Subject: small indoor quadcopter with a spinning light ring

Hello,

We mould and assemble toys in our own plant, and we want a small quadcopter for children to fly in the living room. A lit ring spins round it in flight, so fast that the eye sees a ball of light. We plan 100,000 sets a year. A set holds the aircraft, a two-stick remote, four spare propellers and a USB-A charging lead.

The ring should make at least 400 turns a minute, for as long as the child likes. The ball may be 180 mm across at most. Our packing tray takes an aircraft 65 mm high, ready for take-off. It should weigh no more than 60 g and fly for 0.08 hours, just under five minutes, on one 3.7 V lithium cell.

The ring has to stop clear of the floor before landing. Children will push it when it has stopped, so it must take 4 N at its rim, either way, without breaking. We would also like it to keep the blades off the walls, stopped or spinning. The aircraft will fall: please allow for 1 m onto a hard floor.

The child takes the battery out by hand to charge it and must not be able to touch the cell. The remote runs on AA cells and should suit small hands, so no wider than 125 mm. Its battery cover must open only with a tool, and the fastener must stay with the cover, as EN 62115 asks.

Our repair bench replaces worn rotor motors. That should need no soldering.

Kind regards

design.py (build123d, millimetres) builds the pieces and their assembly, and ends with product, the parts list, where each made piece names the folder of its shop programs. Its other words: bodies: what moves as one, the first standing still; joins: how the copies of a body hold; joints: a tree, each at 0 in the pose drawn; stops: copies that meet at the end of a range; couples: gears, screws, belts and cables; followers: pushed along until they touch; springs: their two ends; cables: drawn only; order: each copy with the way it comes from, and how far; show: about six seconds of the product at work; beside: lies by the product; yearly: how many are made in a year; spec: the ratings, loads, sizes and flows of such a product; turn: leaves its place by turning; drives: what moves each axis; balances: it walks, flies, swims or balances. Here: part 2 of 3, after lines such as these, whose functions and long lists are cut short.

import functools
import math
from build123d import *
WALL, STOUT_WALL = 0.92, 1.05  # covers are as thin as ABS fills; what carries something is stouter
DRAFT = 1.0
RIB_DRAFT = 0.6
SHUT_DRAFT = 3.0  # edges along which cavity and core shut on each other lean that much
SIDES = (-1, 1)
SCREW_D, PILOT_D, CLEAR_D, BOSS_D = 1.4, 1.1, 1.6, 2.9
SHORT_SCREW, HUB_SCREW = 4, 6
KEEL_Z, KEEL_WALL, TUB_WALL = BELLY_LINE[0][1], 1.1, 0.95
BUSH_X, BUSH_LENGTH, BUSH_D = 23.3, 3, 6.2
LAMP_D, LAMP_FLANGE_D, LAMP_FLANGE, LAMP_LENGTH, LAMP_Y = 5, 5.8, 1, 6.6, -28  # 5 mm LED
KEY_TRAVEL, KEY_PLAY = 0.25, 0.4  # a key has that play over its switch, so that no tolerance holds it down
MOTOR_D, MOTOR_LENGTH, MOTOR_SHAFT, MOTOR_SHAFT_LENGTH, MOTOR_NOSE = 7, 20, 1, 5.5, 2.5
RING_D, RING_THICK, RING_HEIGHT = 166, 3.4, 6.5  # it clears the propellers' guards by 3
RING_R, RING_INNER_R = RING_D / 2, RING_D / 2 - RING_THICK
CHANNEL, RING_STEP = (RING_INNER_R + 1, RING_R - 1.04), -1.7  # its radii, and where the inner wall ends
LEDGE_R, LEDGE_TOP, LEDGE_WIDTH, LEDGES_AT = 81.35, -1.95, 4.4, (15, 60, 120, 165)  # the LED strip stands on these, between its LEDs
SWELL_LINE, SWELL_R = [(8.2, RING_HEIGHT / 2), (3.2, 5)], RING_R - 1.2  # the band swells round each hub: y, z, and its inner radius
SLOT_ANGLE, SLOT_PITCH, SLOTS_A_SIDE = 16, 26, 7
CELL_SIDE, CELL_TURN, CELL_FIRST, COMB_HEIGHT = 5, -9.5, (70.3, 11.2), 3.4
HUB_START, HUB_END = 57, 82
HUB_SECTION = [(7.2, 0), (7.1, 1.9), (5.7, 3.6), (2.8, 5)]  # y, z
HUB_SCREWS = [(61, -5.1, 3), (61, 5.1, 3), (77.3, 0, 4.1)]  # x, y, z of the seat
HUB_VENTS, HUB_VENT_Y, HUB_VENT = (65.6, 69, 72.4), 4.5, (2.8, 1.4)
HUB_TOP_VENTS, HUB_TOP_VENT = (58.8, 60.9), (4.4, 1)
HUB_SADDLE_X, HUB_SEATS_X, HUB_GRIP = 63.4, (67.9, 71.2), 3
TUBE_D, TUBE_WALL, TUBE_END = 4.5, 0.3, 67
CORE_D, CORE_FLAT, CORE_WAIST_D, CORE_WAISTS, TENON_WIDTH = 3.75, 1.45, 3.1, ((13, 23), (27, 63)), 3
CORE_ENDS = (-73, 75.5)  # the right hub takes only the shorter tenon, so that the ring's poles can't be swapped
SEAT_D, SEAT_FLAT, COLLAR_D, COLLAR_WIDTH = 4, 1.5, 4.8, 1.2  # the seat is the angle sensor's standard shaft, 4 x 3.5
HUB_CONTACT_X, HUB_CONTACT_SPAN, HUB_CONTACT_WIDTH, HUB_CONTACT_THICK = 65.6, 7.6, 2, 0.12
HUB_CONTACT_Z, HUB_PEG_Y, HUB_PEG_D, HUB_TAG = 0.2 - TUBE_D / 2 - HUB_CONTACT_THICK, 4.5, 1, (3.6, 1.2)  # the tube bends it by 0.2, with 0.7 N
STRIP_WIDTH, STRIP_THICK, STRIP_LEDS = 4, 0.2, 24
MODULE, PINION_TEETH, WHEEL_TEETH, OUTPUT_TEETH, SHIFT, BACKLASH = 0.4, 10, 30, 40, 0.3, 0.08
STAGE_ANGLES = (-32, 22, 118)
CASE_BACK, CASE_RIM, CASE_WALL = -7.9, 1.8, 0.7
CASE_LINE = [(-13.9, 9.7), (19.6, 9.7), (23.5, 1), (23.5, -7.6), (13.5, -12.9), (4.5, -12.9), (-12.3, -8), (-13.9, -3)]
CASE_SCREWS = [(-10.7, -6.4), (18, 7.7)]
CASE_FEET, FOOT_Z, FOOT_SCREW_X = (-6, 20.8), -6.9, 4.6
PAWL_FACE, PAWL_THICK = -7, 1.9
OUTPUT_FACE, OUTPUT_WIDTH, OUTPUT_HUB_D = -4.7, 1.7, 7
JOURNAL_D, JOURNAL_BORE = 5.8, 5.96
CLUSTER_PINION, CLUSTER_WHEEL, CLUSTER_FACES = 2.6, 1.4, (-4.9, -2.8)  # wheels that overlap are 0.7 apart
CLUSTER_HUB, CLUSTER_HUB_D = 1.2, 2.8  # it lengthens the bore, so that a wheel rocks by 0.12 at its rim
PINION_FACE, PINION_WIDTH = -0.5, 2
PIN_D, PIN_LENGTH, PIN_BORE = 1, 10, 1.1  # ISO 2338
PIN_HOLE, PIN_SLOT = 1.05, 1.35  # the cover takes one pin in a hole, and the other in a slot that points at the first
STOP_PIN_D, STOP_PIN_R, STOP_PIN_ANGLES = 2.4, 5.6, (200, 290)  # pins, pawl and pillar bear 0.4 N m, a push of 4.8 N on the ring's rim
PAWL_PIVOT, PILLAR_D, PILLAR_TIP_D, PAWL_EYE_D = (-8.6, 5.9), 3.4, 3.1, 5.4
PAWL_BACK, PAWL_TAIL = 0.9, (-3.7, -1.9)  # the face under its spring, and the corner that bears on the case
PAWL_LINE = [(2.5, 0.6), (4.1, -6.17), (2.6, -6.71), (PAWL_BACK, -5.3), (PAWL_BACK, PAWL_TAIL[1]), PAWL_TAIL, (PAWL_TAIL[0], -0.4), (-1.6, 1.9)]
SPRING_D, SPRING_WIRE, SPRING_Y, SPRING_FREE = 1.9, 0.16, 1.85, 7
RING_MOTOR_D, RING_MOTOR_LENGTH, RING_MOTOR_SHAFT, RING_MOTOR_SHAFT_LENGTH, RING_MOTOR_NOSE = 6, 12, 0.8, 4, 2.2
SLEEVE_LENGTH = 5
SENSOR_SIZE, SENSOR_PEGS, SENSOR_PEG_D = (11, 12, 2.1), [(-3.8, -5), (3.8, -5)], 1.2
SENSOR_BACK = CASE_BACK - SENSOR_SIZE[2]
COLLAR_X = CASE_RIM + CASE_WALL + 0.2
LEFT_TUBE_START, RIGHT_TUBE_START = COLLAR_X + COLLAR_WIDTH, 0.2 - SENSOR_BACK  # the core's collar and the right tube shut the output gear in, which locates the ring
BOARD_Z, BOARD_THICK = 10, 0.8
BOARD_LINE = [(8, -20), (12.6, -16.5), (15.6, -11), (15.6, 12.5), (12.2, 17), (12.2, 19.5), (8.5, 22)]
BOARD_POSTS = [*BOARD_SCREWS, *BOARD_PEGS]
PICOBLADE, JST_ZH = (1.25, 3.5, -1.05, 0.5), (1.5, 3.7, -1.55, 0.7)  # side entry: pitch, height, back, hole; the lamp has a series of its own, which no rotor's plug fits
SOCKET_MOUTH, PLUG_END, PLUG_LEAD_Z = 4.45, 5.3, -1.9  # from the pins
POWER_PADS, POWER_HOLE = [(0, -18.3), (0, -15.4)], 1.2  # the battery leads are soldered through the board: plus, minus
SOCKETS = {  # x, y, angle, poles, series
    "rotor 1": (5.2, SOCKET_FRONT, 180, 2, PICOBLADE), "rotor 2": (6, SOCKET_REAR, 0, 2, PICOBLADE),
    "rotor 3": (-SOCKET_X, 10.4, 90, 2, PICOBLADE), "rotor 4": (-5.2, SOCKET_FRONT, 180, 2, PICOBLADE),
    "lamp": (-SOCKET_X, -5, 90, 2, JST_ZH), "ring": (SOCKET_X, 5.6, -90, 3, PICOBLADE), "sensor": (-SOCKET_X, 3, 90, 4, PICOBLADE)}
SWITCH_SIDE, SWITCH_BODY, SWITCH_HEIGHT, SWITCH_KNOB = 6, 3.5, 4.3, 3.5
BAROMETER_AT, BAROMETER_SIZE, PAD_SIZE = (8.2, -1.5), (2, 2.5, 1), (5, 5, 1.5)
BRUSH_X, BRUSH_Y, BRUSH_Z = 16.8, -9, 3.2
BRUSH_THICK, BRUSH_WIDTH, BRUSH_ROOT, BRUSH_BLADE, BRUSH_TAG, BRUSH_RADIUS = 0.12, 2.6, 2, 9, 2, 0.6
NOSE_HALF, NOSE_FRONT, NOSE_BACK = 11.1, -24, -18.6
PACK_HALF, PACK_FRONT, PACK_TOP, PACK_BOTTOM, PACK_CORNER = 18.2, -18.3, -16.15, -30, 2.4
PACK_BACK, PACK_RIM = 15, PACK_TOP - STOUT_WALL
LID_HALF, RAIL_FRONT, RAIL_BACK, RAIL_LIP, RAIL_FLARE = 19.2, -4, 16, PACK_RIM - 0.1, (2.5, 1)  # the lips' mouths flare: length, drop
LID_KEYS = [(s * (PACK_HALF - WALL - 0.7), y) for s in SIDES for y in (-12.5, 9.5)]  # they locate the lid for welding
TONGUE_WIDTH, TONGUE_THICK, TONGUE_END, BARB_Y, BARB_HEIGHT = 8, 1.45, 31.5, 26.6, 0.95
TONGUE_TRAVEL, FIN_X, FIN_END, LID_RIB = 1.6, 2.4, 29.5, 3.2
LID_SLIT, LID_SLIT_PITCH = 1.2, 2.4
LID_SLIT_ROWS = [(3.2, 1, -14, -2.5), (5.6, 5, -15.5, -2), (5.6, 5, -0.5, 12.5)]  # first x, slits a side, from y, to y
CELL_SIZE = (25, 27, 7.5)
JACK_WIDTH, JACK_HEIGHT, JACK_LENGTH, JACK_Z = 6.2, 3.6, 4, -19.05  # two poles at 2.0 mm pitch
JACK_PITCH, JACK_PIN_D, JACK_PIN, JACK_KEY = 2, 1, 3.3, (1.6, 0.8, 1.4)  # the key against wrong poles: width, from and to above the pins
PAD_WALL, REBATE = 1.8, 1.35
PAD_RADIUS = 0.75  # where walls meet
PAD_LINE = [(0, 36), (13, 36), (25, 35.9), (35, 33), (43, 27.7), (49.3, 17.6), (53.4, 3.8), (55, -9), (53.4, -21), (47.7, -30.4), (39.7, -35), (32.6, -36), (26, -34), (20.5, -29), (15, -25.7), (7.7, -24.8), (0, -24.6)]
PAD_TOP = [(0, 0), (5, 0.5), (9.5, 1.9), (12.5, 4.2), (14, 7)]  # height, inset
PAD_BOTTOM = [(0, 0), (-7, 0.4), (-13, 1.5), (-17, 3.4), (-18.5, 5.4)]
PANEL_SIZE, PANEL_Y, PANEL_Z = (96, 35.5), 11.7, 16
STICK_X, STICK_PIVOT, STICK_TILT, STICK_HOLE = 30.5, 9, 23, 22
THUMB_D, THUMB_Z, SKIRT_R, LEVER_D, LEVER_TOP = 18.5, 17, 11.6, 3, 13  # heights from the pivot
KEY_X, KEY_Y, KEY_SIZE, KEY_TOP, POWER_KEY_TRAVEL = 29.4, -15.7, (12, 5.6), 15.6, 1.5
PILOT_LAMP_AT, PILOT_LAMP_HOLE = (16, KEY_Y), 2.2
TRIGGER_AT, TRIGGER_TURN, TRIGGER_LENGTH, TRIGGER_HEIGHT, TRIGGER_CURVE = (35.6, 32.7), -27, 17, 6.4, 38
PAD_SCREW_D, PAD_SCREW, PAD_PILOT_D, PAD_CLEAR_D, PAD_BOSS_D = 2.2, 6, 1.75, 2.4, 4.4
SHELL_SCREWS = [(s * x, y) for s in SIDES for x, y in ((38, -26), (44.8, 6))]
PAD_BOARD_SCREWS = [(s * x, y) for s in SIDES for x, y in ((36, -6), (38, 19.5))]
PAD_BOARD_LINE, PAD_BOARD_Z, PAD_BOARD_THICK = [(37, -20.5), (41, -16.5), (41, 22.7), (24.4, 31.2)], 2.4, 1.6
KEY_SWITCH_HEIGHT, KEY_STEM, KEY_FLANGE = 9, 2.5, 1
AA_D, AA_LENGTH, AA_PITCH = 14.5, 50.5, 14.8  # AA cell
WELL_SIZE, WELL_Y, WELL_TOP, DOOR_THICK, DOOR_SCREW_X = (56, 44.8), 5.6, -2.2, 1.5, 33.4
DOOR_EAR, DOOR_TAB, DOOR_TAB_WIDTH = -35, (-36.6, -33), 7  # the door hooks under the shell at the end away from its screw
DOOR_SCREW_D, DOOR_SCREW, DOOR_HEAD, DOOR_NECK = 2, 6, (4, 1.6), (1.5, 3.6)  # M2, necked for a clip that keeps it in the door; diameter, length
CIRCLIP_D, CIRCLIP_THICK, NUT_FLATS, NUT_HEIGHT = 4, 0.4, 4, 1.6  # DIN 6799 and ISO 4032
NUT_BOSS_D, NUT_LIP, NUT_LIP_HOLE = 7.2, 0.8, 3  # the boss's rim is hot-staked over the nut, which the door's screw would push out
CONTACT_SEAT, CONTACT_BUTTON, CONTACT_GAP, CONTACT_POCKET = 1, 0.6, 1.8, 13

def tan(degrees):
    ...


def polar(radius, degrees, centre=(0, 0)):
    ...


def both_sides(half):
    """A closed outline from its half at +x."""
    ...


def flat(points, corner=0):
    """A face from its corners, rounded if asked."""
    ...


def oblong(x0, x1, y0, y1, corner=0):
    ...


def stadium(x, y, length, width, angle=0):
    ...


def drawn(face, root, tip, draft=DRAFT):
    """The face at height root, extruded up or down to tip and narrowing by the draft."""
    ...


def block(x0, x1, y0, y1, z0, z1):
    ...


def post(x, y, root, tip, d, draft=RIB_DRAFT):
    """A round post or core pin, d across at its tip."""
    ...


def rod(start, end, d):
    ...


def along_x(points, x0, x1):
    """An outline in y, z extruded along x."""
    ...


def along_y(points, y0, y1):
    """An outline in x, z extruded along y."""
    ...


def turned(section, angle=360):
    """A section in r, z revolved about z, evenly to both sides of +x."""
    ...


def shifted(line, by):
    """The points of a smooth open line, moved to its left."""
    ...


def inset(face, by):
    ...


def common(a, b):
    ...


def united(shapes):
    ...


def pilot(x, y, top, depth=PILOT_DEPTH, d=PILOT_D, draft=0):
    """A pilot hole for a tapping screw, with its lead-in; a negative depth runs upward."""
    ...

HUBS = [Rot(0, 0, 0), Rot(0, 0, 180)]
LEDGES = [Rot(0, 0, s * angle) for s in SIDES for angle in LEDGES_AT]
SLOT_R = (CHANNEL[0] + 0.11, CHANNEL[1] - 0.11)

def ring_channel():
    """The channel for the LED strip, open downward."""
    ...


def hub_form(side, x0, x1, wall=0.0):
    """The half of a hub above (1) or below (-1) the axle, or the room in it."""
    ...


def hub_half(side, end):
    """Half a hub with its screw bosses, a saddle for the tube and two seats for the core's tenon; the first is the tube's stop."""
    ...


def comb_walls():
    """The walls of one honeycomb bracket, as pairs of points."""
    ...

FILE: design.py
def comb_sketch():
    with BuildSketch() as comb:
        for (x0, y0), (x1, y1) in comb_walls():
            add(stadium((x0 + x1) / 2, (y0 + y1) / 2, math.hypot(x1 - x0, y1 - y0) + WALL, WALL, math.degrees(math.atan2(y1 - y0, x1 - x0))))
        Circle(RING_INNER_R + WALL / 2, mode=Mode.INTERSECT)
        add(oblong(0, RING_R, -1, HUB_SECTION[0][0] - WALL), mode=Mode.SUBTRACT)
        mirror(about=Plane.XZ)
    return comb.sketch


def lead_notch():
    """Where the strip's lead, with its contact, is drawn from the channel into the hub."""
    return block(RING_INNER_R - 0.5, CHANNEL[1] - 0.3, 1.8, 4.4, 0.4, RING_HEIGHT / 2)


def ledge_bay(section):
    """A section in r, z over the width of one ledge, whose ends lean."""
    ends = drawn(oblong(RING_INNER_R - 2, RING_R + 2, -LEDGE_WIDTH / 2, LEDGE_WIDTH / 2), RING_HEIGHT / 2, -RING_HEIGHT, SHUT_DRAFT)
    return common(turned(section, SLOT_ANGLE), ends)


def ledge_shaft():
    """The room over a ledge, which is formed through the slot above it."""
    lean = (RING_HEIGHT / 2 - LEDGE_TOP) * tan(RIB_DRAFT)
    return ledge_bay([(SLOT_R[0], RING_HEIGHT / 2), (SLOT_R[1], RING_HEIGHT / 2), (SLOT_R[1] - lean, LEDGE_TOP), (SLOT_R[0] + lean, LEDGE_TOP)])


def ledge():
    """The strip's lower edge slides up its ramp and springs in over it."""
    inner, outer, top = RING_INNER_R + 0.1, RING_R - 0.3, RING_HEIGHT / 2 - WALL
    section = [(inner, top), (outer, top), (outer, LEDGE_TOP), (LEDGE_R, LEDGE_TOP), (LEDGE_R, LEDGE_TOP - 0.5), (CHANNEL[0], -RING_HEIGHT / 2), (inner, -RING_HEIGHT / 2)]
    return ledge_bay(section).cut(ledge_shaft()).solids()


def swell():
    """The band's outer wall rises flush to the height of the hub."""
    (foot, low), (crown, high) = SWELL_LINE
    outline = flat([(RING_R - 3, y, z) for y, z in both_sides([(crown, -high), (foot, -low), (foot, low), (crown, high)])])
    outline = outline.fillet_2d(5, [v for v in outline.vertices() if abs(v.Z) > low + 0.1])
    outer = RING_R - high * tan(DRAFT)
    return common(turned([(RING_R, 0), (outer, high), (SWELL_R, high), (SWELL_R, -high), (outer, -high)], 20), Solid.extrude(outline, (4, 0, 0)))


def make_ring():
    lean, (inner, outer) = RING_HEIGHT / 2 * tan(DRAFT), SLOT_R
    with BuildPart() as ring:
        add(turned([(RING_R, 0), (RING_R - lean, RING_HEIGHT / 2), (RING_INNER_R + lean, RING_HEIGHT / 2), (RING_INNER_R, 0), (RING_INNER_R - RING_STEP * tan(DRAFT), RING_STEP), (CHANNEL[1], RING_STEP), (CHANNEL[1], -RING_HEIGHT / 2), (RING_R - lean, -RING_HEIGHT / 2)]))
        with BuildPart(mode=Mode.PRIVATE) as end:
            add(common(hub_half(-1, HUB_END), post(0, 0, 0, -10, 2 * RING_INNER_R + WALL - 0.2)))
            add(common(hub_form(-1, HUB_END - 4, HUB_END), turned([(RING_INNER_R - 0.3, 0), (CHANNEL[0] - 0.08, 0), (CHANNEL[0] - 0.18, -6), (RING_INNER_R - 0.45, -6)])))
            add([post(x, y, *((0, -4.4) if y else (-4.4, seat - HUB_GRIP)), BOSS_D + 0.2) for x, y, seat in HUB_SCREWS])
            add([pilot(x, y, seat - HUB_GRIP, 3.6) for x, y, seat in HUB_SCREWS], mode=Mode.SUBTRACT)
            add(swell())
            extrude(comb_sketch(), amount=COMB_HEIGHT / 2, both=True)
        add([hub * end.part for hub in HUBS])
        add(drawn(oblong(CORE_ENDS[0] - 1.6, CORE_ENDS[0] - 0.2, -0.8, 0.8), WALL / 2 - HUB_SECTION[-1][1], 0, RIB_DRAFT))  # bars the longer tenon
        add([ring_channel(), *(hub * lead_notch() for hub in HUBS)], mode=Mode.SUBTRACT)
        slot = turned([(inner, 0), (outer, 0), (outer, RING_HEIGHT), (inner, RING_HEIGHT)], SLOT_ANGLE)
        add([Rot(0, 0, 90 * s + SLOT_PITCH * (k - SLOTS_A_SIDE // 2)) * slot for s in SIDES for k in range(SLOTS_A_SIDE)], mode=Mode.SUBTRACT)
        add([at * part for part in ledge() for at in LEDGES])
    return ring.part


def comb_notches():
    """Where the brackets' walls pass into the hub's cap."""
    half = HUB_SECTION[0][0]
    feet = [x0 + (x1 - x0) * (half - WALL / 2 - y0) / (y1 - y0) for (x0, y0), (x1, y1) in comb_walls()[3:5]]
    return [block(x - 1.1, x + 1.1, s * (half - 1.25), s * (half + 1), 0, COMB_HEIGHT / 2 + 0.1) for x in feet for s in SIDES]


def under_tongue():
    """The room that the band takes under the tongue of the hub's cap."""
    top, half = RING_HEIGHT / 2 + 0.1, HUB_SECTION[0][0] + 1
    return drawn(oblong(RING_INNER_R - 2, HUB_END + 1, -half, half), 0, top, SHUT_DRAFT).cut(post(0, 0, top, 0, 2 * RING_INNER_R - 0.5, SHUT_DRAFT))


def make_hub_cap():
    with BuildPart() as cap:
        add(hub_half(1, HUB_END))
        add(post(0, 0, 0, HUB_SECTION[-1][1], 2 * SWELL_R - 0.4, DRAFT), mode=Mode.INTERSECT)
        add([under_tongue(), *comb_notches()], mode=Mode.SUBTRACT)
        for x, y, seat in HUB_SCREWS:
            add([post(x, y, 0, seat, CLEAR_D, 0), post(x, y, 6, seat, 3.1)], mode=Mode.SUBTRACT)
        vents = [stadium(x, s * HUB_VENT_Y, *HUB_VENT, 90) for x in HUB_VENTS for s in SIDES] + [stadium(x, 0, *HUB_TOP_VENT, 90) for x in HUB_TOP_VENTS]
        add([drawn(vent, 6, 1.5, 0) for vent in vents], mode=Mode.SUBTRACT)
    return cap.part


def make_led_strip():
    """One dry length, pushed into the channel bit by bit, which shines through the white plastic; its ends meet at the left hub."""
    inner = SLOT_R[0] + 0.15
    with BuildPart() as strip:
        Cylinder(inner + STRIP_THICK, STRIP_WIDTH)
        with PolarLocations(inner + STRIP_THICK + 0.3, STRIP_LEDS, 180 / STRIP_LEDS):
            Box(0.8, 2, 2)
        Cylinder(inner, STRIP_WIDTH, mode=Mode.SUBTRACT)
        add(block(inner - 1, inner + 1, -1, 1, -STRIP_WIDTH, STRIP_WIDTH), mode=Mode.SUBTRACT)
    return strip.part


def hub_contact_outline():
    """The blade lies along y, with a solder tag beside its eye."""
    half, end, (tag, tag_width) = HUB_CONTACT_WIDTH / 2, HUB_PEG_Y + HUB_CONTACT_WIDTH / 2, HUB_TAG
    tip, edge = -HUB_CONTACT_SPAN / 2 - 1, HUB_PEG_Y + 0.3
    return [(-half, tip), (half, tip), (half, edge - tag_width), (tag, edge - tag_width), (tag, edge), (half, edge), (half, end), (-half, end)]


def make_hub_contact():
    """It is soldered to the strip's lead before it goes into the hub."""
    with BuildPart() as contact:
        add(drawn(flat(hub_contact_outline(), 0.2), 0, HUB_CONTACT_THICK, 0))
        with Locations((0, HUB_PEG_Y)):
            Hole(HUB_PEG_D / 2)
    return contact.part


def seat_bore(z0, z1, tight):
    """A bore along z for the core's flatted seat, with a lead-in at z1."""
    section = (Face(Wire.make_circle((SEAT_D - tight) / 2)) & oblong(-SEAT_D, SEAT_D, -SEAT_D, SEAT_FLAT - tight / 2)).face()
    return drawn(section, z0, z1, 0).fuse(post(0, 0, z1, z1 - 0.2, SEAT_D - 0.1, 45) & block(-SEAT_D, SEAT_D, -SEAT_D, SEAT_FLAT + 0.15, z0, z1))


def make_axle_core():
    """It insulates the tubes and drives the hubs. One flat keys gear, sensor and ring to each other; between its lands it is slim, and winds up when the ring is forced."""
    land, waist, seat = CORE_D / 2, CORE_WAIST_D / 2, SEAT_D / 2

    def arm(s, end):
        waists = [(s * x, r) for near, far in CORE_WAISTS for x, r in ((near, land), (near + 1, waist), (far - 1, waist), (far, land))]
        return [*waists, (end - s * 0.6, land), (end, land - 0.6), (end, 0)]

    middle = [(-RIGHT_TUBE_START, land), (0.2 - RIGHT_TUBE_START, seat), (COLLAR_X, seat), (COLLAR_X, COLLAR_D / 2), (LEFT_TUBE_START, COLLAR_D / 2), (LEFT_TUBE_START, land)]
    flat_line = [(-RING_R, CORE_FLAT), (-RIGHT_TUBE_START, CORE_FLAT), (0.2 - RIGHT_TUBE_START, SEAT_FLAT), (LEFT_TUBE_START, SEAT_FLAT), (LEFT_TUBE_START, CORE_FLAT), (RING_R, CORE_FLAT)]
    with BuildPart() as core:
        with BuildSketch():
            add(flat([*reversed(arm(-1, CORE_ENDS[0])), *middle, *arm(1, CORE_ENDS[1])]))
        revolve(axis=Axis.X)
        add(along_y([*flat_line, (RING_R, COLLAR_D), (-RING_R, COLLAR_D)], -COLLAR_D, COLLAR_D), mode=Mode.SUBTRACT)
        for s in SIDES:  # the tenons
            ends, half = (s * (TUBE_END - 0.2), s * RING_R), TENON_WIDTH / 2
            add(block(*ends, -CORE_D, CORE_D, -CORE_D, CORE_D).cut(block(*ends, -half, half, -half, half)), mode=Mode.SUBTRACT)
    return core.part


def axle_tube(start):
    with BuildPart() as tube:
        with BuildSketch():
            Circle(TUBE_D / 2)
            Circle(TUBE_D / 2 - TUBE_WALL, mode=Mode.SUBTRACT)
        extrude(amount=TUBE_END - start)
    return tube.part


def make_left_axle_tube():
    return axle_tube(LEFT_TUBE_START)


def make_right_axle_tube():
    return axle_tube(RIGHT_TUBE_START)


def make_axle_bush():
    with BuildPart() as bush:
        add(post(0, 0, 0, BUSH_LENGTH, BUSH_D, 0))
        add(post(0, 0, 0, BUSH_LENGTH, TUBE_D + 0.2, 0), mode=Mode.SUBTRACT)
        chamfer(bush.edges().filter_by(GeomType.CIRCLE).group_by(SortBy.RADIUS)[0], 0.2)
    return bush.part


# ---- Ring gearbox, closed and greased ----

SECOND_AT = polar(MODULE * (OUTPUT_TEETH + PINION_TEETH) / 2, STAGE_ANGLES[0])
FIRST_AT = polar(MODULE * (WHEEL_TEETH + PINION_TEETH) / 2, STAGE_ANGLES[1], SECOND_AT)
MOTOR_AT = polar(MODULE * (WHEEL_TEETH + PINION_TEETH) / 2, STAGE_ANGLES[2], FIRST_AT)
CASE_FLOOR, COVER_FACE = CASE_BACK + CASE_WALL, CASE_RIM + CASE_WALL
PIN_FOOT = CASE_BACK + 0.3
PIN_SEATS = [  # where a pin stands between two blind holes, and the faces between which its gear runs
    (SECOND_AT, CLUSTER_FACES[0] - CLUSTER_HUB, CLUSTER_FACES[0] + CLUSTER_PINION + CLUSTER_WHEEL),
    (FIRST_AT, CLUSTER_FACES[1] - CLUSTER_HUB, CLUSTER_FACES[1] + CLUSTER_PINION + CLUSTER_WHEEL)]
SPRING_START, SPRING_END = CASE_LINE[0][0] + CASE_WALL + 0.1, PAWL_PIVOT[0] + PAWL_BACK
SPRING_Z = PAWL_FACE + PAWL_THICK / 2


def meshed(phase, teeth, angle):
    """The turn of a pinion that meshes, in the direction of angle, with a wheel turned by phase."""
    return angle + 180 + 180 / PINION_TEETH - (phase - angle) * teeth / PINION_TEETH


SECOND_PHASE = meshed(0, OUTPUT_TEETH, STAGE_ANGLES[0])
FIRST_PHASE = meshed(SECOND_PHASE, WHEEL_TEETH, STAGE_ANGLES[1])
MOTOR_PHASE = meshed(FIRST_PHASE, WHEEL_TEETH, STAGE_ANGLES[2])


def spur(teeth):
    """Involute teeth at 20 degrees; pinions are shifted out and wheels in, and the backlash comes off the wheels."""
    shift, pitch = SHIFT if teeth == PINION_TEETH else -SHIFT, MODULE * teeth / 2
    base, root = pitch * math.cos(math.radians(20)), pitch + MODULE * (shift - 1.25)
    tip = pitch + MODULE * (shift + (0.9 if teeth == PINION_TEETH else 0.95))
    involute = lambda r: math.tan(math.acos(base / r)) - math.acos(base / r)
    thick = MODULE * (math.pi / 2 + 2 * shift * tan(20)) - BACKLASH * (teeth != PINION_TEETH)
    half = lambda r: math.degrees(thick / (2 * pitch) + involute(pitch) - involute(r))
    radii, edges = (base, (2 * base + tip) / 3, tip), []
    for k in range(teeth):
        at, step = 360 * k / teeth, 360 / teeth
        for s in SIDES:
            edges.append(Edge.make_line(polar(root, at + s * half(base)), polar(base, at + s * half(base))))
            edges.append(Edge.make_three_point_arc(*(polar(r, at + s * half(r)) for r in radii)))
        edges.append(Edge.make_three_point_arc(*(polar(tip, at + s * half(tip)) for s in (-1, 0, 1))))
        edges.append(Edge.make_three_point_arc(polar(root, at + half(base)), polar(root, at + step / 2), polar(root, at + step - half(base))))
    return Face(Wire(edges))


def make_motor_pinion():
    with BuildPart() as pinion:
        add(drawn(spur(PINION_TEETH), 0, PINION_WIDTH, 0))
        add(pilot(0, 0, PINION_WIDTH, PINION_WIDTH, RING_MOTOR_SHAFT - 0.04), mode=Mode.SUBTRACT)  # the shaft's knurl bites into it
    return pinion.part


def make_cluster_gear():
    top = CLUSTER_PINION + CLUSTER_WHEEL
    with BuildPart() as gear:
        add(post(0, 0, 0, -CLUSTER_HUB, CLUSTER_HUB_D, 0))
        add(drawn(spur(PINION_TEETH), 0, CLUSTER_PINION, 0))
        add(drawn(spur(WHEEL_TEETH), CLUSTER_PINION, top, 0))
        add(turned([(2.6, CLUSTER_PINION), (4.5, CLUSTER_PINION), (4.4, CLUSTER_PINION + 0.55), (2.7, CLUSTER_PINION + 0.55)]), mode=Mode.SUBTRACT)
        add(pilot(0, 0, -CLUSTER_HUB, -CLUSTER_HUB - top, PIN_BORE), mode=Mode.SUBTRACT)
    return gear.part


def make_output_gear():
    top = OUTPUT_FACE + OUTPUT_WIDTH
    with BuildPart() as gear:
        add(drawn(spur(OUTPUT_TEETH), OUTPUT_FACE, top, 0))
        add(turned([(OUTPUT_HUB_D / 2, top), (6.4, top), (6.3, top - 0.8), (OUTPUT_HUB_D / 2, top - 0.8)]), mode=Mode.SUBTRACT)
        add([post(0, 0, top - 0.8, CASE_RIM - 0.15, OUTPUT_HUB_D - 0.15), post(0, 0, OUTPUT_FACE, CASE_FLOOR + 0.15, OUTPUT_HUB_D - 0.15)])
        add(post(0, 0, CASE_BACK - 0.1, COLLAR_X, JOURNAL_D, 0))
        # the two stop pins, each with a web to the hub
        add([Rot(0, 0, angle) * drawn(stadium(STOP_PIN_R - 1.5, 0, STOP_PIN_D + 3, STOP_PIN_D), OUTPUT_FACE, PAWL_FACE + 0.1, 0) for angle in STOP_PIN_ANGLES])
        add(seat_bore(SENSOR_BACK, COLLAR_X, 0.04), mode=Mode.SUBTRACT)
    return gear.part


def make_pawl():
    """Going forward the pins lift its flank; going backward they meet its end, which points at the pivot."""
    nib_y = SPRING_Y - PAWL_PIVOT[1]
    with BuildPart() as pawl:
        with BuildSketch():
            add(flat(PAWL_LINE, 0.2))
            Circle(PAWL_EYE_D / 2)
            Circle(PILLAR_D / 2 + 0.1, mode=Mode.SUBTRACT)
        extrude(amount=PAWL_THICK)
        add(rod((PAWL_BACK + 0.1, nib_y, PAWL_THICK / 2), (PAWL_BACK - 1, nib_y, PAWL_THICK / 2), 1.1))  # centres the spring
    return pawl.part


def make_pawl_spring():
    with BuildPart() as spring:
        with BuildSketch():
            Circle(SPRING_D / 2)
            Circle(SPRING_D / 2 - SPRING_WIRE, mode=Mode.SUBTRACT)
        extrude(amount=SPRING_END - SPRING_START)
    return spring.part


def case_room():
    return drawn(inset(flat(CASE_LINE, 3), CASE_WALL), CASE_RIM, CASE_FLOOR, RIB_DRAFT)


def make_gear_case():
    tail, seat = PAWL_PIVOT[1] + PAWL_TAIL[1], PAWL_FACE + PAWL_THICK + 0.2
    with BuildPart() as case:
        add(drawn(flat(CASE_LINE, 3), CASE_RIM, CASE_BACK, RIB_DRAFT))
        add(case_room(), mode=Mode.SUBTRACT)
        add([post(*at, root, tip, 2.6) for at, face, _ in PIN_SEATS for root, tip in ((CASE_FLOOR, face - 0.1), (CASE_BACK, PIN_FOOT - CASE_WALL))])
        add([post(*at, CASE_FLOOR, CASE_RIM, BOSS_D) for at in CASE_SCREWS])
        # the pawl's pillar, whose tip also locates the cover
        add([post(*PAWL_PIVOT, CASE_FLOOR, seat, PILLAR_D, 0), post(*PAWL_PIVOT, seat, COVER_FACE, PILLAR_TIP_D)])
        add(post(*PAWL_PIVOT, COVER_FACE, COVER_FACE - 5, 1.4), mode=Mode.SUBTRACT)
        # two ribs guide the spring; the upper one is the pawl's stop
        for y0, y1 in ((SPRING_Y + SPRING_D / 2 + 0.2, tail), (SPRING_Y - SPRING_D / 2 - 1.1, SPRING_Y - SPRING_D / 2 - 0.2)):
            add(block(SPRING_START - 0.5, SPRING_START + 2.2, y0, y1, CASE_FLOOR, PAWL_FACE + PAWL_THICK))
        add([pilot(*at, face - 0.1, face - 0.1 - PIN_FOOT, PIN_D - 0.01) for at, face, _ in PIN_SEATS], mode=Mode.SUBTRACT)
        add([pilot(*at, CASE_RIM) for at in CASE_SCREWS], mode=Mode.SUBTRACT)
        add([post(0, 0, CASE_BACK, CASE_FLOOR, JOURNAL_BORE, 0), *(post(*at, CASE_BACK, CASE_FLOOR, SENSOR_PEG_D - 0.04, 0) for at in SENSOR_PEGS)], mode=Mode.SUBTRACT)
    return case.part


def make_gear_cover():
    with BuildPart() as cover:
        add(drawn(flat(CASE_LINE, 3), CASE_RIM, COVER_FACE, 0))
        add([post(*at, root, tip, 2.7) for at, _, face in PIN_SEATS for root, tip in ((CASE_RIM, face + 0.15), (COVER_FACE, COVER_FACE + CASE_WALL))])
        add(drawn(oblong(SPRING_START + 0.6, SPRING_START + 2.6, SPRING_Y - 0.55, SPRING_Y + 0.55), CASE_RIM, SPRING_Z + SPRING_D / 2 + 0.2, RIB_DRAFT))  # keeps the spring in
        add(post(PAWL_PIVOT[0] - 3.1, PAWL_PIVOT[1] - 0.7, CASE_RIM, PAWL_FACE + PAWL_THICK + 0.1, 1.3))  # and this the pawl
        add(post(*MOTOR_AT, COVER_FACE, COVER_FACE + SLEEVE_LENGTH, RING_MOTOR_D + 2 * CASE_WALL + 0.2))
        for y in CASE_FEET:  # forked feet
            add(block(y - 2, y + 2, FOOT_Z, FOOT_Z + STOUT_WALL, COVER_FACE, FOOT_SCREW_X + 1.4))
            add(block(y - CLEAR_D / 2, y + CLEAR_D / 2, FOOT_Z, FOOT_Z + STOUT_WALL, FOOT_SCREW_X - CLEAR_D / 2, FOOT_SCREW_X + 1.4), mode=Mode.SUBTRACT)
        for depth, draft in ((0, RIB_DRAFT), (SLEEVE_LENGTH - 0.3, 35)):
            add(post(*MOTOR_AT, COVER_FACE + SLEEVE_LENGTH, COVER_FACE + depth, RING_MOTOR_D + 0.04, draft), mode=Mode.SUBTRACT)
        holes = [((0, 0), JOURNAL_BORE), (PAWL_PIVOT, PILLAR_TIP_D + 0.15), (MOTOR_AT, RING_MOTOR_NOSE + 0.2), *((at, CLEAR_D) for at in CASE_SCREWS)]
        add([post(*at, CASE_RIM, COVER_FACE, d, 0) for at, d in holes], mode=Mode.SUBTRACT)
        seats = [Pos(*SECOND_AT) * Face(Wire.make_circle(PIN_HOLE / 2)), stadium(*FIRST_AT, PIN_SLOT, PIN_HOLE, STAGE_ANGLES[1])]
        for seat, (_, _, face) in zip(seats, PIN_SEATS):
            add([drawn(seat, CASE_RIM, COVER_FACE, 0), drawn(seat, CASE_RIM, face, -DRAFT)], mode=Mode.SUBTRACT)
    return cover.part


# ---- Brushes, board and battery pack ----

# The blade leaves its foot at the angle at which it lies on the tube
BRUSH_REACH, BRUSH_DROP = -BRUSH_Y - BRUSH_ROOT, BRUSH_Z - BRUSH_RADIUS
BRUSH_ANGLE = math.degrees(math.atan2(BRUSH_DROP, BRUSH_REACH) - math.asin((TUBE_D / 2 - BRUSH_RADIUS) / math.hypot(BRUSH_REACH, BRUSH_DROP)))


def make_brush():
    """A contact blade with a solder tag; its foot lies on z = 0 round the screw."""
    t, r = BRUSH_THICK, BRUSH_RADIUS
    knee, heel = (BRUSH_ROOT, -r), (-BRUSH_ROOT, r + t)
    under, over = polar(r, 90 - BRUSH_ANGLE, knee), polar(r + t, 90 - BRUSH_ANGLE, knee)
    with BuildPart() as brush:
        with BuildSketch(Plane.YZ):
            with BuildLine():
                Line((-BRUSH_ROOT, 0), (BRUSH_ROOT, 0))
                Line((-BRUSH_ROOT, t), (BRUSH_ROOT, t))
                for radius in (r, r + t):
                    CenterArc(knee, radius, 90, -BRUSH_ANGLE)
                    CenterArc(heel, radius, 180, 90)
                Polyline(under, polar(BRUSH_BLADE, -BRUSH_ANGLE, under), polar(BRUSH_BLADE, -BRUSH_ANGLE, over), over)
                Polyline((heel[0] - r, heel[1]), (heel[0] - r, BRUSH_TAG), (heel[0] - r - t, BRUSH_TAG), (heel[0] - r - t, heel[1]))
            make_face()
        extrude(amount=BRUSH_WIDTH / 2, both=True)
        Hole(CLEAR_D / 2)
    return brush.part


def pole_spots(poles, pitch):
    return [(k - (poles - 1) / 2) * pitch for k in range(poles)]


def socket_pins(name):
    x, y, angle, poles, (pitch, *_) = SOCKETS[name]
    return [polar(u, angle, (x, y)) for u in pole_spots(poles, pitch)]


def make_flight_board():
    with BuildPart() as board:
        add(drawn(flat(both_sides(BOARD_LINE)), 0, BOARD_THICK, 0))
        with Locations(*BOARD_POSTS):
            Hole(CLEAR_D / 2)
        with Locations(*POWER_PADS):
            Hole(POWER_HOLE / 2)
        for name, (*_, series) in SOCKETS.items():
            with Locations(*socket_pins(name)):
                Hole(series[-1] / 2)
    return board.part


def pack_form(wall=0.0):
    form = drawn(oblong(-PACK_HALF + wall, PACK_HALF - wall, PACK_FRONT + wall, PACK_BACK - wall, PACK_CORNER - wall), PACK_RIM, PACK_BOTTOM + wall, RIB_DRAFT)
    return form.fillet(1.3 - wall, form.faces().sort_by(Axis.Z)[0].edges())


def lid_slits():
    return [stadium(s * (x + k * LID_SLIT_PITCH), (y0 + y1) / 2, y1 - y0, LID_SLIT, 90) for s in SIDES for x, count, y0, y1 in LID_SLIT_ROWS for k in range(count)]


def pack_notches():
    """For the socket at the front, and at the rear for the latch, which bears on the wall there."""
    sill = JACK_Z - JACK_HEIGHT / 2
    lean = (PACK_RIM - sill) * tan(SHUT_DRAFT)
    half = JACK_WIDTH / 2 + 0.05 + lean
    return [drawn(oblong(-half, half, PACK_FRONT - lean - 0.2, PACK_FRONT + JACK_LENGTH), PACK_RIM, sill, SHUT_DRAFT),
            block(-TONGUE_WIDTH / 2 - 0.1, TONGUE_WIDTH / 2 + 0.1, PACK_BACK - 2, PACK_BACK, PACK_TOP - TONGUE_THICK, PACK_RIM)]


def make_battery_case():
    with BuildPart() as case:
        add(pack_form())
        add(pack_form(WALL), mode=Mode.SUBTRACT)
        # two fins end the latch's travel, and are pinched with it to pull the pack out
        top = PACK_TOP - TONGUE_THICK - TONGUE_TRAVEL
        fin = along_x([(PACK_BACK - 0.5, top), (FIN_END, top), (FIN_END, top - 1.5), (PACK_BACK - 0.5, top - 5)], -FIN_X - 1, FIN_X + 1)
        add([common(fin, drawn(oblong(s * FIN_X - 0.56, s * FIN_X + 0.56, PACK_BACK - 1, FIN_END + 1), top, top - 7, RIB_DRAFT)) for s in SIDES])
        add(pack_notches(), mode=Mode.SUBTRACT)
    return case.part


def make_battery_lid():
    half = TONGUE_WIDTH / 2
    with BuildPart() as lid:
        add(drawn(oblong(-LID_HALF, LID_HALF, PACK_FRONT, PACK_BACK, PACK_CORNER), PACK_RIM, PACK_TOP, 0))
        add(along_x([(PACK_FRONT, PACK_TOP), (PACK_FRONT + 0.8, PACK_TOP), (PACK_FRONT, PACK_TOP - 0.35)], -LID_HALF, LID_HALF), mode=Mode.SUBTRACT)
        # the latch: a tongue with a barb and a ridge for the thumb
        add(drawn(oblong(-half, half, PACK_BACK - 6, TONGUE_END, 1), PACK_TOP - TONGUE_THICK, PACK_TOP, 0))
        add(along_x([(BARB_Y - 2.6, PACK_TOP), (BARB_Y, PACK_TOP), (BARB_Y, PACK_TOP + BARB_HEIGHT), (BARB_Y - 0.5, PACK_TOP + BARB_HEIGHT)], 1 - half, half - 1))
        add(block(1 - half, half - 1, TONGUE_END - 1.2, TONGUE_END - 0.2, PACK_TOP, PACK_TOP + 1))
        # a spine stiffens the tongue's root and backs the socket
        add(drawn(oblong(-0.6, 0.6, PACK_FRONT + JACK_LENGTH + 0.05, PACK_BACK - WALL - 0.3), PACK_RIM, PACK_RIM - LID_RIB, RIB_DRAFT))
        add([drawn(oblong(x - 0.6, x + 0.6, y - 2, y + 2), PACK_RIM, PACK_RIM - 1) for x, y in LID_KEYS])
        add([drawn(slit, PACK_RIM, PACK_TOP, 0) for slit in lid_slits()], mode=Mode.SUBTRACT)
    return lid.part


# ---- Bought parts ----


def tapping_screw(d, length):
    """Pan head with a cross recess; the head bears on z = 0."""
    with BuildPart() as screw:
        add(post(0, 0, 0, 0.83 * d, 1.9 * d, 0))
        fillet(screw.edges().group_by(Axis.Z)[-1], 0.35 * d)
        with Locations((0, 0, 0.83 * d)):
            Box(1.1 * d, 0.25 * d, d, mode=Mode.SUBTRACT)
            Box(0.25 * d, 1.1 * d, d, mode=Mode.SUBTRACT)
        add([post(0, 0, 0, 0.8 * d - length, d, 0), Solid.make_cone(0.1 * d, d / 2, 0.8 * d, Plane.XY.offset(-length))])
    return screw.part


def make_short_screw():
    return tapping_screw(SCREW_D, SHORT_SCREW)

def make_hub_screw():
    return tapping_screw(SCREW_D, HUB_SCREW)


def make_gear_pin():
    with BuildPart() as pin:
        add(post(0, 0, 0, PIN_LENGTH, PIN_D, 0))
        chamfer(pin.edges().filter_by(GeomType.CIRCLE), 0.1)
    return pin.part


def motor_can(d, length, nose, shaft):
    """A coreless motor's can; its front face lies on z = 0."""
    with BuildPart() as can:
        add(post(0, 0, 0, -length, d, 0))
        fillet(can.edges().group_by(Axis.Z)[-1], 0.4)
        add(post(0, 0, 0, 0.5, nose, 0))
        add([post(0, 0, -length, 0.4 - length, d - 1, 0), post(0, 0, 0.5, 2 - length, shaft + 0.06, 0)], mode=Mode.SUBTRACT)
    return can.part


def motor_shaft(d, proud, length):
    with BuildPart() as shaft:
        add(post(0, 0, 3 - length, proud, d, 0))
        chamfer(shaft.edges().group_by(Axis.Z)[-1], 0.1)
    return shaft.part


def make_rotor_motor_can():
    return motor_can(MOTOR_D, MOTOR_LENGTH, MOTOR_NOSE, MOTOR_SHAFT)


def make_rotor_motor_shaft():
    return motor_shaft(MOTOR_SHAFT, MOTOR_SHAFT_LENGTH, MOTOR_LENGTH)


def make_ring_motor_can():
    return motor_can(RING_MOTOR_D, RING_MOTOR_LENGTH, RING_MOTOR_NOSE, RING_MOTOR_SHAFT)


def make_ring_motor_shaft():
    """Its knurled end is drawn plain."""
    return motor_shaft(RING_MOTOR_SHAFT, RING_MOTOR_SHAFT_LENGTH, RING_MOTOR_LENGTH)


SENSOR_TAGS, SENSOR_TAG_END = (-2.5, 0, 2.5), -8.5


def make_angle_sensor_body():
    width, height, _ = SENSOR_SIZE
    with BuildPart() as body:
        add(drawn(oblong(-width / 2, width / 2, width / 2 - height, width / 2, 1.5), SENSOR_BACK, CASE_BACK, 0))
        add([post(*at, CASE_BACK, CASE_FLOOR, SENSOR_PEG_D, 0) for at in SENSOR_PEGS])
        add([block(x - 0.4, x + 0.4, SENSOR_TAG_END, -6, SENSOR_BACK, SENSOR_BACK + 0.2) for x in SENSOR_TAGS])
        add(post(0, 0, SENSOR_BACK, CASE_BACK, JOURNAL_BORE, 0), mode=Mode.SUBTRACT)
    return body.part


def make_angle_sensor_rotor():
    with BuildPart() as rotor:
        add(post(0, 0, SENSOR_BACK, CASE_BACK - 0.1, JOURNAL_D, 0))
        add(seat_bore(SENSOR_BACK, CASE_BACK - 0.1, 0.02), mode=Mode.SUBTRACT)
    return rotor.part


def led(d, flange_d, length):
    """A leaded lamp; the back of its flange lies on z = 0."""
    with BuildPart() as lamp:
        add(post(0, 0, 0, length, d, 0))
        fillet(lamp.edges().group_by(Axis.Z)[-1], 0.45 * d)
        add(post(0, 0, 0, LAMP_FLANGE, flange_d, 0))
        add([post(s * 1.27, 0, 0, -3, 0.5, 0) for s in SIDES])
    return lamp.part


def make_nose_lamp():
    return led(LAMP_D, LAMP_FLANGE_D, LAMP_LENGTH)


def make_switch_body():
    half = SWITCH_SIDE / 2
    with BuildPart() as body:
        add(block(-half, half, -half, half, 0, SWITCH_BODY))
        add([block(s * half, s * (half + 1.5), y - 0.35, y + 0.35, 0, 0.3) for s in SIDES for y in (-2.25, 2.25)])
        add(post(0, 0, SWITCH_BODY, SWITCH_BODY - 1.3, SWITCH_KNOB + 0.2, 0), mode=Mode.SUBTRACT)
    return body.part


def make_switch_knob():
    with BuildPart() as knob:
        add(post(0, 0, SWITCH_BODY - 0.8, SWITCH_HEIGHT, SWITCH_KNOB, 0))
        chamfer(knob.edges().group_by(Axis.Z)[-1], 0.15)
    return knob.part


def make_barometer():
    with BuildPart() as sensor:
        Box(*BAROMETER_SIZE, align=(Align.CENTER, Align.CENTER, Align.MIN))
    return sensor.part


def make_barometer_pad():
    """Open-cell foam against the propellers' wash."""
    length, width, thick = PAD_SIZE
    with BuildPart() as pad:
        add(drawn(oblong(-length / 2, length / 2, -width / 2, width / 2, 0.8), 0, thick, 0))
    return pad.part


def plug_form(poles, pitch, end, tight=0.0):
    """The keyed outline of a plug, along y."""
    half = (poles - 1) * pitch / 2 + 1 + tight
    return block(-half, half, 1.2, end, PLUG_LEAD_Z - 1, PLUG_LEAD_Z + 1).fuse(block(-0.5, 0.5, 1.2, end, PLUG_LEAD_Z, PLUG_LEAD_Z + 1.5))


def socket(poles, series=PICOBLADE):
    """A shrouded header that hangs under a board at z = 0, with its mouth toward +y."""
    pitch, height, back, hole = series
    half = (poles - 1) * pitch / 2 + 1.5
    with BuildPart() as part:
        add(block(-half, half, back, SOCKET_MOUTH, -height, 0))
        add(plug_form(poles, pitch, SOCKET_MOUTH), mode=Mode.SUBTRACT)
        add([post(x, 0, 0, BOARD_THICK + 0.3, hole - 0.12, 0) for x in pole_spots(poles, pitch)])
    return part.part


def plug(poles, series=PICOBLADE):
    with BuildPart() as part:
        add(plug_form(poles, series[0], PLUG_END, 0.02))
    return part.part


def make_socket_2():
    return socket(2)


def make_socket_3():
    return socket(3)


def make_socket_4():
    return socket(4)


def make_lamp_socket():
    return socket(2, JST_ZH)


def make_lamp_plug():
    return plug(2, JST_ZH)


def make_plug_2():
    return plug(2)


def make_plug_3():
    return plug(3)


def make_plug_4():
    return plug(4)


def jack_prongs(y0, y1, play=0.0):
    """The battery connector's two pins and its key, along y."""
    width, low, high = JACK_KEY
    return [*(rod((x, y0, 0), (x, y1, 0), JACK_PIN_D) for x in pole_spots(2, JACK_PITCH)), block(-width / 2 - play, width / 2 + play, y0, y1, low - play, high + play)]


def make_battery_plug():
    """Its prongs point to the rear; its ears drop in front of the frame's cheeks."""
    half, high, front = JACK_WIDTH / 2, JACK_HEIGHT / 2, NOSE_FRONT + KEEL_WALL + 0.25
    with BuildPart() as part:
        add(block(-half, half, front, NOSE_BACK, -high, high))
        add(block(-half - 1, half + 1, front, NOSE_FRONT + 2.7, -high, high))
        add(jack_prongs(NOSE_BACK, PACK_FRONT + JACK_PIN))
    return part.part


def make_battery_socket():
    half, high = JACK_WIDTH / 2, JACK_HEIGHT / 2
    with BuildPart() as part:
        add(block(-half, half, PACK_FRONT, PACK_FRONT + JACK_LENGTH, -high, high))
        add(block(-half - 1, half + 1, PACK_FRONT + WALL + 0.1, PACK_FRONT + 2, -high, high))
        add(jack_prongs(PACK_FRONT, PACK_FRONT + JACK_PIN + 0.3, 0.1), mode=Mode.SUBTRACT)
    return part.part


def make_cell():
    width, length, thick = CELL_SIZE
    with BuildPart() as cell:
        add(block(-width / 2, width / 2, -length / 2, length / 2, 0, thick))
        fillet(cell.edges().filter_by(Axis.Y), 2)
        add(block(2 - width / 2, width / 2 - 2, -length / 2 - 3, -length / 2, 1, 4.5))  # its protection board under tape
    return cell.part


# ---- Remote ----

PAD_FLOOR = PAD_BOTTOM[-1][0]
PAD_BOARD_TOP = PAD_BOARD_Z + PAD_BOARD_THICK
KEY_FOOT = PAD_TOP[-1][0] - PAD_WALL - KEY_PLAY - KEY_FLANGE
TRIGGERS = [Pos(s * TRIGGER_AT[0], TRIGGER_AT[1], 0) * Rot(0, 0, s * TRIGGER_TURN) for s in SIDES]
TRIGGER_BACK = -4.3
DOOR_LEDGE, DOOR_SEAT = PAD_FLOOR + DOOR_THICK, PAD_FLOOR + DOOR_HEAD[1] + 0.1
DOOR_BOSS = DOOR_SEAT + 1.2
NUT_Z = DOOR_BOSS + 2.5
NUT_TOP = NUT_Z + NUT_HEIGHT
AA_Z = WELL_TOP - AA_D / 2 - 0.1
CONTACT_X = WELL_SIZE[0] / 2 - CONTACT_SEAT
TERMINALS = [(CONTACT_X + 0.2, WELL_Y + AA_PITCH), (-CONTACT_X - 0.2, WELL_Y - AA_PITCH)]  # minus, plus


def pad_outline(by, z=0.0):
    ring = both_sides(PAD_LINE)
    points = shifted([ring[-1], *ring, ring[0]], -by)[1:-1]
    steps = [math.dist(a, b) for a, b in zip(ring, [*ring[1:], ring[0]])]
    return Wire([Edge.make_spline([Vector(x, y, z) for x, y in points], periodic=True, parameters=[sum(steps[:k]) for k in range(len(ring) + 1)])])


@functools.cache
def pad_form(side, wall=0.0):
    """The remote's upper (1) or lower (-1) half, or the room in it."""
    rows = PAD_TOP if side > 0 else PAD_BOTTOM
    squeeze = 1 - wall / abs(rows[-1][0])
    form = Solid.make_loft([pad_outline(by + wall * (1.3 - 0.6 * z / rows[-1][0]), z * squeeze) for z, by in rows])
    if side < 0:
        return form
    panel = drawn(stadium(0, PANEL_Y, *(size + 1 - 2 * wall for size in PANEL_SIZE)), 8 - wall, PANEL_Z - wall, 3)
    return form.fuse(panel if wall else panel.fillet(0.8, panel.faces().sort_by(Axis.Z)[-1].edges()))


def trigger_windows():
    return [at * drawn(oblong(-TRIGGER_LENGTH / 2 - 0.6, TRIGGER_LENGTH / 2 + 0.6, -5, 3), 0, TRIGGER_HEIGHT + 0.5, SHUT_DRAFT) for at in TRIGGERS]


def pad_rebate():
    return Solid.extrude(Face(pad_outline(1.2)), (0, 0, REBATE))


def long_pilot(x, y, top, depth):
    """The boss is cored on beyond the screw's reach."""
    return pilot(x, y, top, math.copysign(5, depth), PAD_PILOT_D).fuse(post(x, y, top, top - depth, PAD_PILOT_D - 0.45, DRAFT))


def make_remote_top():
    with BuildPart() as shell:
        add(pad_form(1))
        add([pad_form(1, PAD_WALL), pad_rebate(), *trigger_windows()], mode=Mode.SUBTRACT)
        bosses = [post(x, y, PANEL_Z, 0, PAD_BOSS_D) for x, y in SHELL_SCREWS]
        add(common(united(bosses), pad_form(1, PAD_WALL / 2)))
        holes = [long_pilot(x, y, 0, PAD_WALL - (PANEL_Z if y > 0 else PAD_TOP[-1][0] - 0.2)) for x, y in SHELL_SCREWS]
        holes += [post(*PILOT_LAMP_AT, 11, 15, PILOT_LAMP_HOLE, 0)]
        for s in SIDES:
            holes += [post(s * STICK_X, PANEL_Y, 13, PANEL_Z, STICK_HOLE, 0).fuse(post(s * STICK_X, PANEL_Y, PANEL_Z, PANEL_Z - 1.1, STICK_HOLE, 60))]
            holes += [drawn(stadium(s * KEY_X, KEY_Y, *(size + 0.5 for size in KEY_SIZE)), 11, 15, 0)]
        add(holes, mode=Mode.SUBTRACT)
    return shell.part


def well(wall=0.0):
    """The room for the cells, or with a wall its outside."""
    length, width = WELL_SIZE
    outline = oblong(-length / 2 - 0.15 - wall, length / 2 + 0.15 + wall, WELL_Y - width / 2 - 0.15 - wall, WELL_Y + width / 2 + 0.15 + wall, PAD_RADIUS + 0.2 + wall)
    form = drawn(outline, PAD_FLOOR + 0.5 * bool(wall), WELL_TOP + wall, RIB_DRAFT)
    return form.fillet(PAD_RADIUS + wall / 2, form.faces().sort_by(Axis.Z)[-1].edges())


def door_outline(play):
    length, width = WELL_SIZE
    with BuildSketch() as door:
        with Locations((0, WELL_Y)):
            RectangleRounded(length + 2.2 + 2 * play, width + 2.2 + 2 * play, 1.5)
        add(stadium(DOOR_SCREW_X / 2, WELL_Y, DOOR_SCREW_X + 7.4 + 2 * play, 7.4 + 2 * play))
        add(oblong(DOOR_EAR - play, 0, WELL_Y - DOOR_TAB_WIDTH / 2 - 1.5 - play, WELL_Y + DOOR_TAB_WIDTH / 2 + 1.5 + play, 1))
    return door.face()


def contact_pockets():
    """Ribs in front of the contacts' edges, and webs that keep each contact off its neighbour and the side walls."""
    ribs = []
    for s in SIDES:
        for k in (-1.5, -0.5, 0.5, 1.5):
            y, web = WELL_Y + k * AA_PITCH, CONTACT_GAP / 2 - 0.1
            inward, outward = (2.2, web) if abs(k) > 1 else (2.2, 2.2)
            ribs.append(oblong(s * (CONTACT_X - 1.3), s * (CONTACT_X + 0.03), y - math.copysign(inward, k), y + math.copysign(outward, k)))
            if k != -0.5 * s:  # there a link runs from cell to cell
                ribs.append(oblong(s * (CONTACT_X - 0.5), s * (CONTACT_X + CONTACT_SEAT + 0.5), y - web, y + web))
    return [drawn(rib, WELL_TOP, WELL_TOP - CONTACT_POCKET, RIB_DRAFT) for rib in ribs]


def well_on_ledge():
    """The well's outside, rounded into the ledge that the door lies under."""
    top = DOOR_LEDGE + 1.2
    form = well(1.5).fuse(drawn(door_outline(1.4), PAD_FLOOR + 0.5, top, 0))
    ledge = form.faces().filter_by_position(Axis.Z, top - 0.01, top + 0.01).filter_by(Plane.XY)[0]
    return form.fillet(PAD_RADIUS, ledge.inner_wires()[0].edges())


def footed(x, y, top, d):
    """A boss on the lower shell's floor, rounded into it."""
    floor = PAD_FLOOR + PAD_WALL
    root = d / 2 + (top - floor) * tan(RIB_DRAFT)
    boss = turned([(0, top), (d / 2, top), (root, floor), (root + 2 * PAD_RADIUS, floor - 0.02), (root + 2 * PAD_RADIUS, PAD_FLOOR + 1), (0, PAD_FLOOR + 1)])
    return Pos(x, y) * boss.fillet(PAD_RADIUS, [e for e in boss.edges().filter_by(GeomType.CIRCLE) if abs(e.radius - root) < 0.01])


def tab_window():
    return block(DOOR_TAB[0] - 0.4, DOOR_TAB[1] + 2.4, WELL_Y - DOOR_TAB_WIDTH / 2 - 0.3, WELL_Y + DOOR_TAB_WIDTH / 2 + 0.3, DOOR_LEDGE - 0.1, DOOR_LEDGE + 2)


def nut_section(flats):
    return flat([polar(flats / math.sqrt(3), 60 * k) for k in range(6)])


def make_remote_bottom():
    at = (DOOR_SCREW_X, WELL_Y)
    with BuildPart() as shell:
        add(pad_form(-1))
        add(pad_form(-1, PAD_WALL), mode=Mode.SUBTRACT)
        add(Solid.extrude(Face(pad_outline(1.3), [pad_outline(1.3 * PAD_WALL - 0.04)]), (0, 0, REBATE - 0.15)).cut(*trigger_windows()))
        inside = [well_on_ledge(), *(footed(x, y, 0, 7.4) for x, y in SHELL_SCREWS)]
        inside += [post(*at, PAD_FLOOR, DOOR_BOSS + 1.5, 9.6), post(*at, PAD_FLOOR, NUT_TOP + NUT_LIP, NUT_BOSS_D)]
        add(common(united(inside), pad_form(-1, PAD_WALL / 2)))
        add([footed(x, y, PAD_BOARD_Z, PAD_BOSS_D) for x, y in PAD_BOARD_SCREWS] + [post(0, WELL_Y + s * 12, WELL_TOP + 1, PAD_BOARD_Z, 2) for s in SIDES])
        holes = [well(), drawn(door_outline(0.2), PAD_FLOOR, DOOR_LEDGE, 0), tab_window(), *(long_pilot(x, y, PAD_BOARD_Z, 12) for x, y in PAD_BOARD_SCREWS)]
        holes += [shape for x, y in SHELL_SCREWS for shape in (post(x, y, PAD_FLOOR, -1.5, 4.8), post(x, y, -1.5, 0, PAD_CLEAR_D, 0))]
        holes += [post(*at, DOOR_LEDGE, top, d, 0) for top, d in ((DOOR_BOSS, 7.2), (DOOR_BOSS + CIRCLIP_THICK + 0.3, CIRCLIP_D + 0.6), (NUT_Z, PAD_CLEAR_D))]
        holes += [Pos(*at) * drawn(nut_section(NUT_FLATS - 0.06), NUT_Z, NUT_TOP, 0), post(*at, NUT_TOP, NUT_TOP + NUT_LIP, NUT_LIP_HOLE, 0)]
        holes += [block(x - 0.6, x + 0.6, y - 1, y + 1, WELL_TOP, WELL_TOP + 1.5) for x, y in TERMINALS]
        add(holes, mode=Mode.SUBTRACT)
        add(contact_pockets())
    return shell.part


def make_battery_door():
    at = (DOOR_SCREW_X, WELL_Y)
    with BuildPart() as door:
        add(drawn(door_outline(0), PAD_FLOOR, DOOR_LEDGE, 0))
        add(block(*DOOR_TAB, WELL_Y - DOOR_TAB_WIDTH / 2, WELL_Y + DOOR_TAB_WIDTH / 2, DOOR_LEDGE, DOOR_LEDGE + DOOR_THICK))
        add(post(*at, DOOR_LEDGE, DOOR_BOSS, 6.8))
        add([post(*at, PAD_FLOOR, DOOR_SEAT, DOOR_HEAD[0] + 0.4), post(*at, DOOR_SEAT, DOOR_BOSS, DOOR_SCREW_D + 0.2, 0)], mode=Mode.SUBTRACT)
    return door.part


def make_door_screw():
    (head_d, head), (neck_d, neck) = DOOR_HEAD, DOOR_NECK
    with BuildPart() as screw:
        add(post(0, 0, 0, head, head_d, 0))
        fillet(screw.edges().group_by(Axis.Z)[-1], 0.8)
        with Locations((0, 0, head)):
            Box(2.2, 0.5, 2, mode=Mode.SUBTRACT)
            Box(0.5, 2.2, 2, mode=Mode.SUBTRACT)
        add([post(0, 0, 0, -neck, neck_d, 0), post(0, 0, -neck, -DOOR_SCREW, DOOR_SCREW_D, 0)])
        chamfer(screw.edges().group_by(Axis.Z)[0], 0.2)
    return screw.part


def make_door_clip():
    with BuildPart() as clip:
        add(post(0, 0, 0, CIRCLIP_THICK, CIRCLIP_D, 0))
        add([post(0, 0, 0, CIRCLIP_THICK, DOOR_NECK[0], 0), block(0, CIRCLIP_D, -0.64, 0.64, 0, CIRCLIP_THICK)], mode=Mode.SUBTRACT)
    return clip.part


def make_door_nut():
    with BuildPart() as nut:
        add(drawn(nut_section(NUT_FLATS), 0, NUT_HEIGHT, 0))
        Hole(DOOR_SCREW_D / 2)
    return nut.part


def lever_section(play=0.0):
    """The stick's lever, with two flats."""
    return (Face(Wire.make_circle((LEVER_D + play) / 2)) & oblong(-2, 2, -1 - play / 2, 1 + play / 2)).face()


def make_stick_cap():
    """Thumb plate, neck and skirt, round the stick's pivot."""
    rim, inner = THUMB_D / 2, SKIRT_R - 1.2
    with BuildPart() as cap:
        with BuildSketch(Plane.XZ):
            with BuildLine():
                ThreePointArc((0, THUMB_Z - 0.8), (rim / 2, THUMB_Z - 0.55), (rim - 1.2, THUMB_Z))
                ThreePointArc((rim - 1.2, THUMB_Z), polar(1.2, 45, (rim - 1.2, THUMB_Z - 1.2)), (rim, THUMB_Z - 1.2))
                Polyline((rim, THUMB_Z - 1.2), (rim - 0.6, THUMB_Z - 2.2), (3, THUMB_Z - 2.8), polar(SKIRT_R, 75.5))
                CenterArc((0, 0), SKIRT_R, 10, 65.5)
                Line(polar(SKIRT_R, 10), polar(inner, 11))
                CenterArc((0, 0), inner, 11, 64)
                Polyline(polar(inner, 75), (2.6, 6), (0, 6), (0, THUMB_Z - 0.8))
            make_face()
        revolve()
        add(drawn(lever_section(-0.04), 6, LEVER_TOP + 0.2, 0), mode=Mode.SUBTRACT)
        grips = [Rot(0, 0, 90 * k + 13 * s) * drawn(stadium(rim - 2.2, 0, 2.6, 0.7, 90), THUMB_Z - 0.6, THUMB_Z + 0.1, 0) for k in range(4) for s in SIDES]
        add(grips)
    return cap.part


def make_face_key():
    foot, half = KEY_FOOT, KEY_STEM / 2 - 0.02
    length, width = KEY_SIZE
    with BuildPart() as key:
        add(drawn(stadium(0, 0, length, width), foot + KEY_FLANGE, KEY_TOP - 0.3))
        fillet(key.edges().group_by(Axis.Z)[-1], 0.6)
        add([drawn(stadium(0, 0, length - 3.8, 1.8), KEY_TOP - 0.3, KEY_TOP, 20), drawn(stadium(0, 0, length + 2, width + 2), foot, foot + KEY_FLANGE, 0)])
        add(drawn(stadium(0, 0, length - 2.4, width - 2.4), foot, KEY_TOP - 1.6), mode=Mode.SUBTRACT)
        add(block(-half - 1, half + 1, 1 - width / 2, width / 2 - 1, foot, KEY_TOP - 1.5))  # takes the switch's square stem
        add(block(-half, half, -half, half, foot, PAD_BOARD_TOP + KEY_SWITCH_HEIGHT), mode=Mode.SUBTRACT)
    return key.part


def trigger_band(outer, inner, length):
    rim = Face(Wire.make_circle(TRIGGER_CURVE + outer), [Wire.make_circle(TRIGGER_CURVE + inner)])
    return (Pos(0, -TRIGGER_CURVE, 0) * rim & oblong(-length / 2, length / 2, -10, 5)).face()
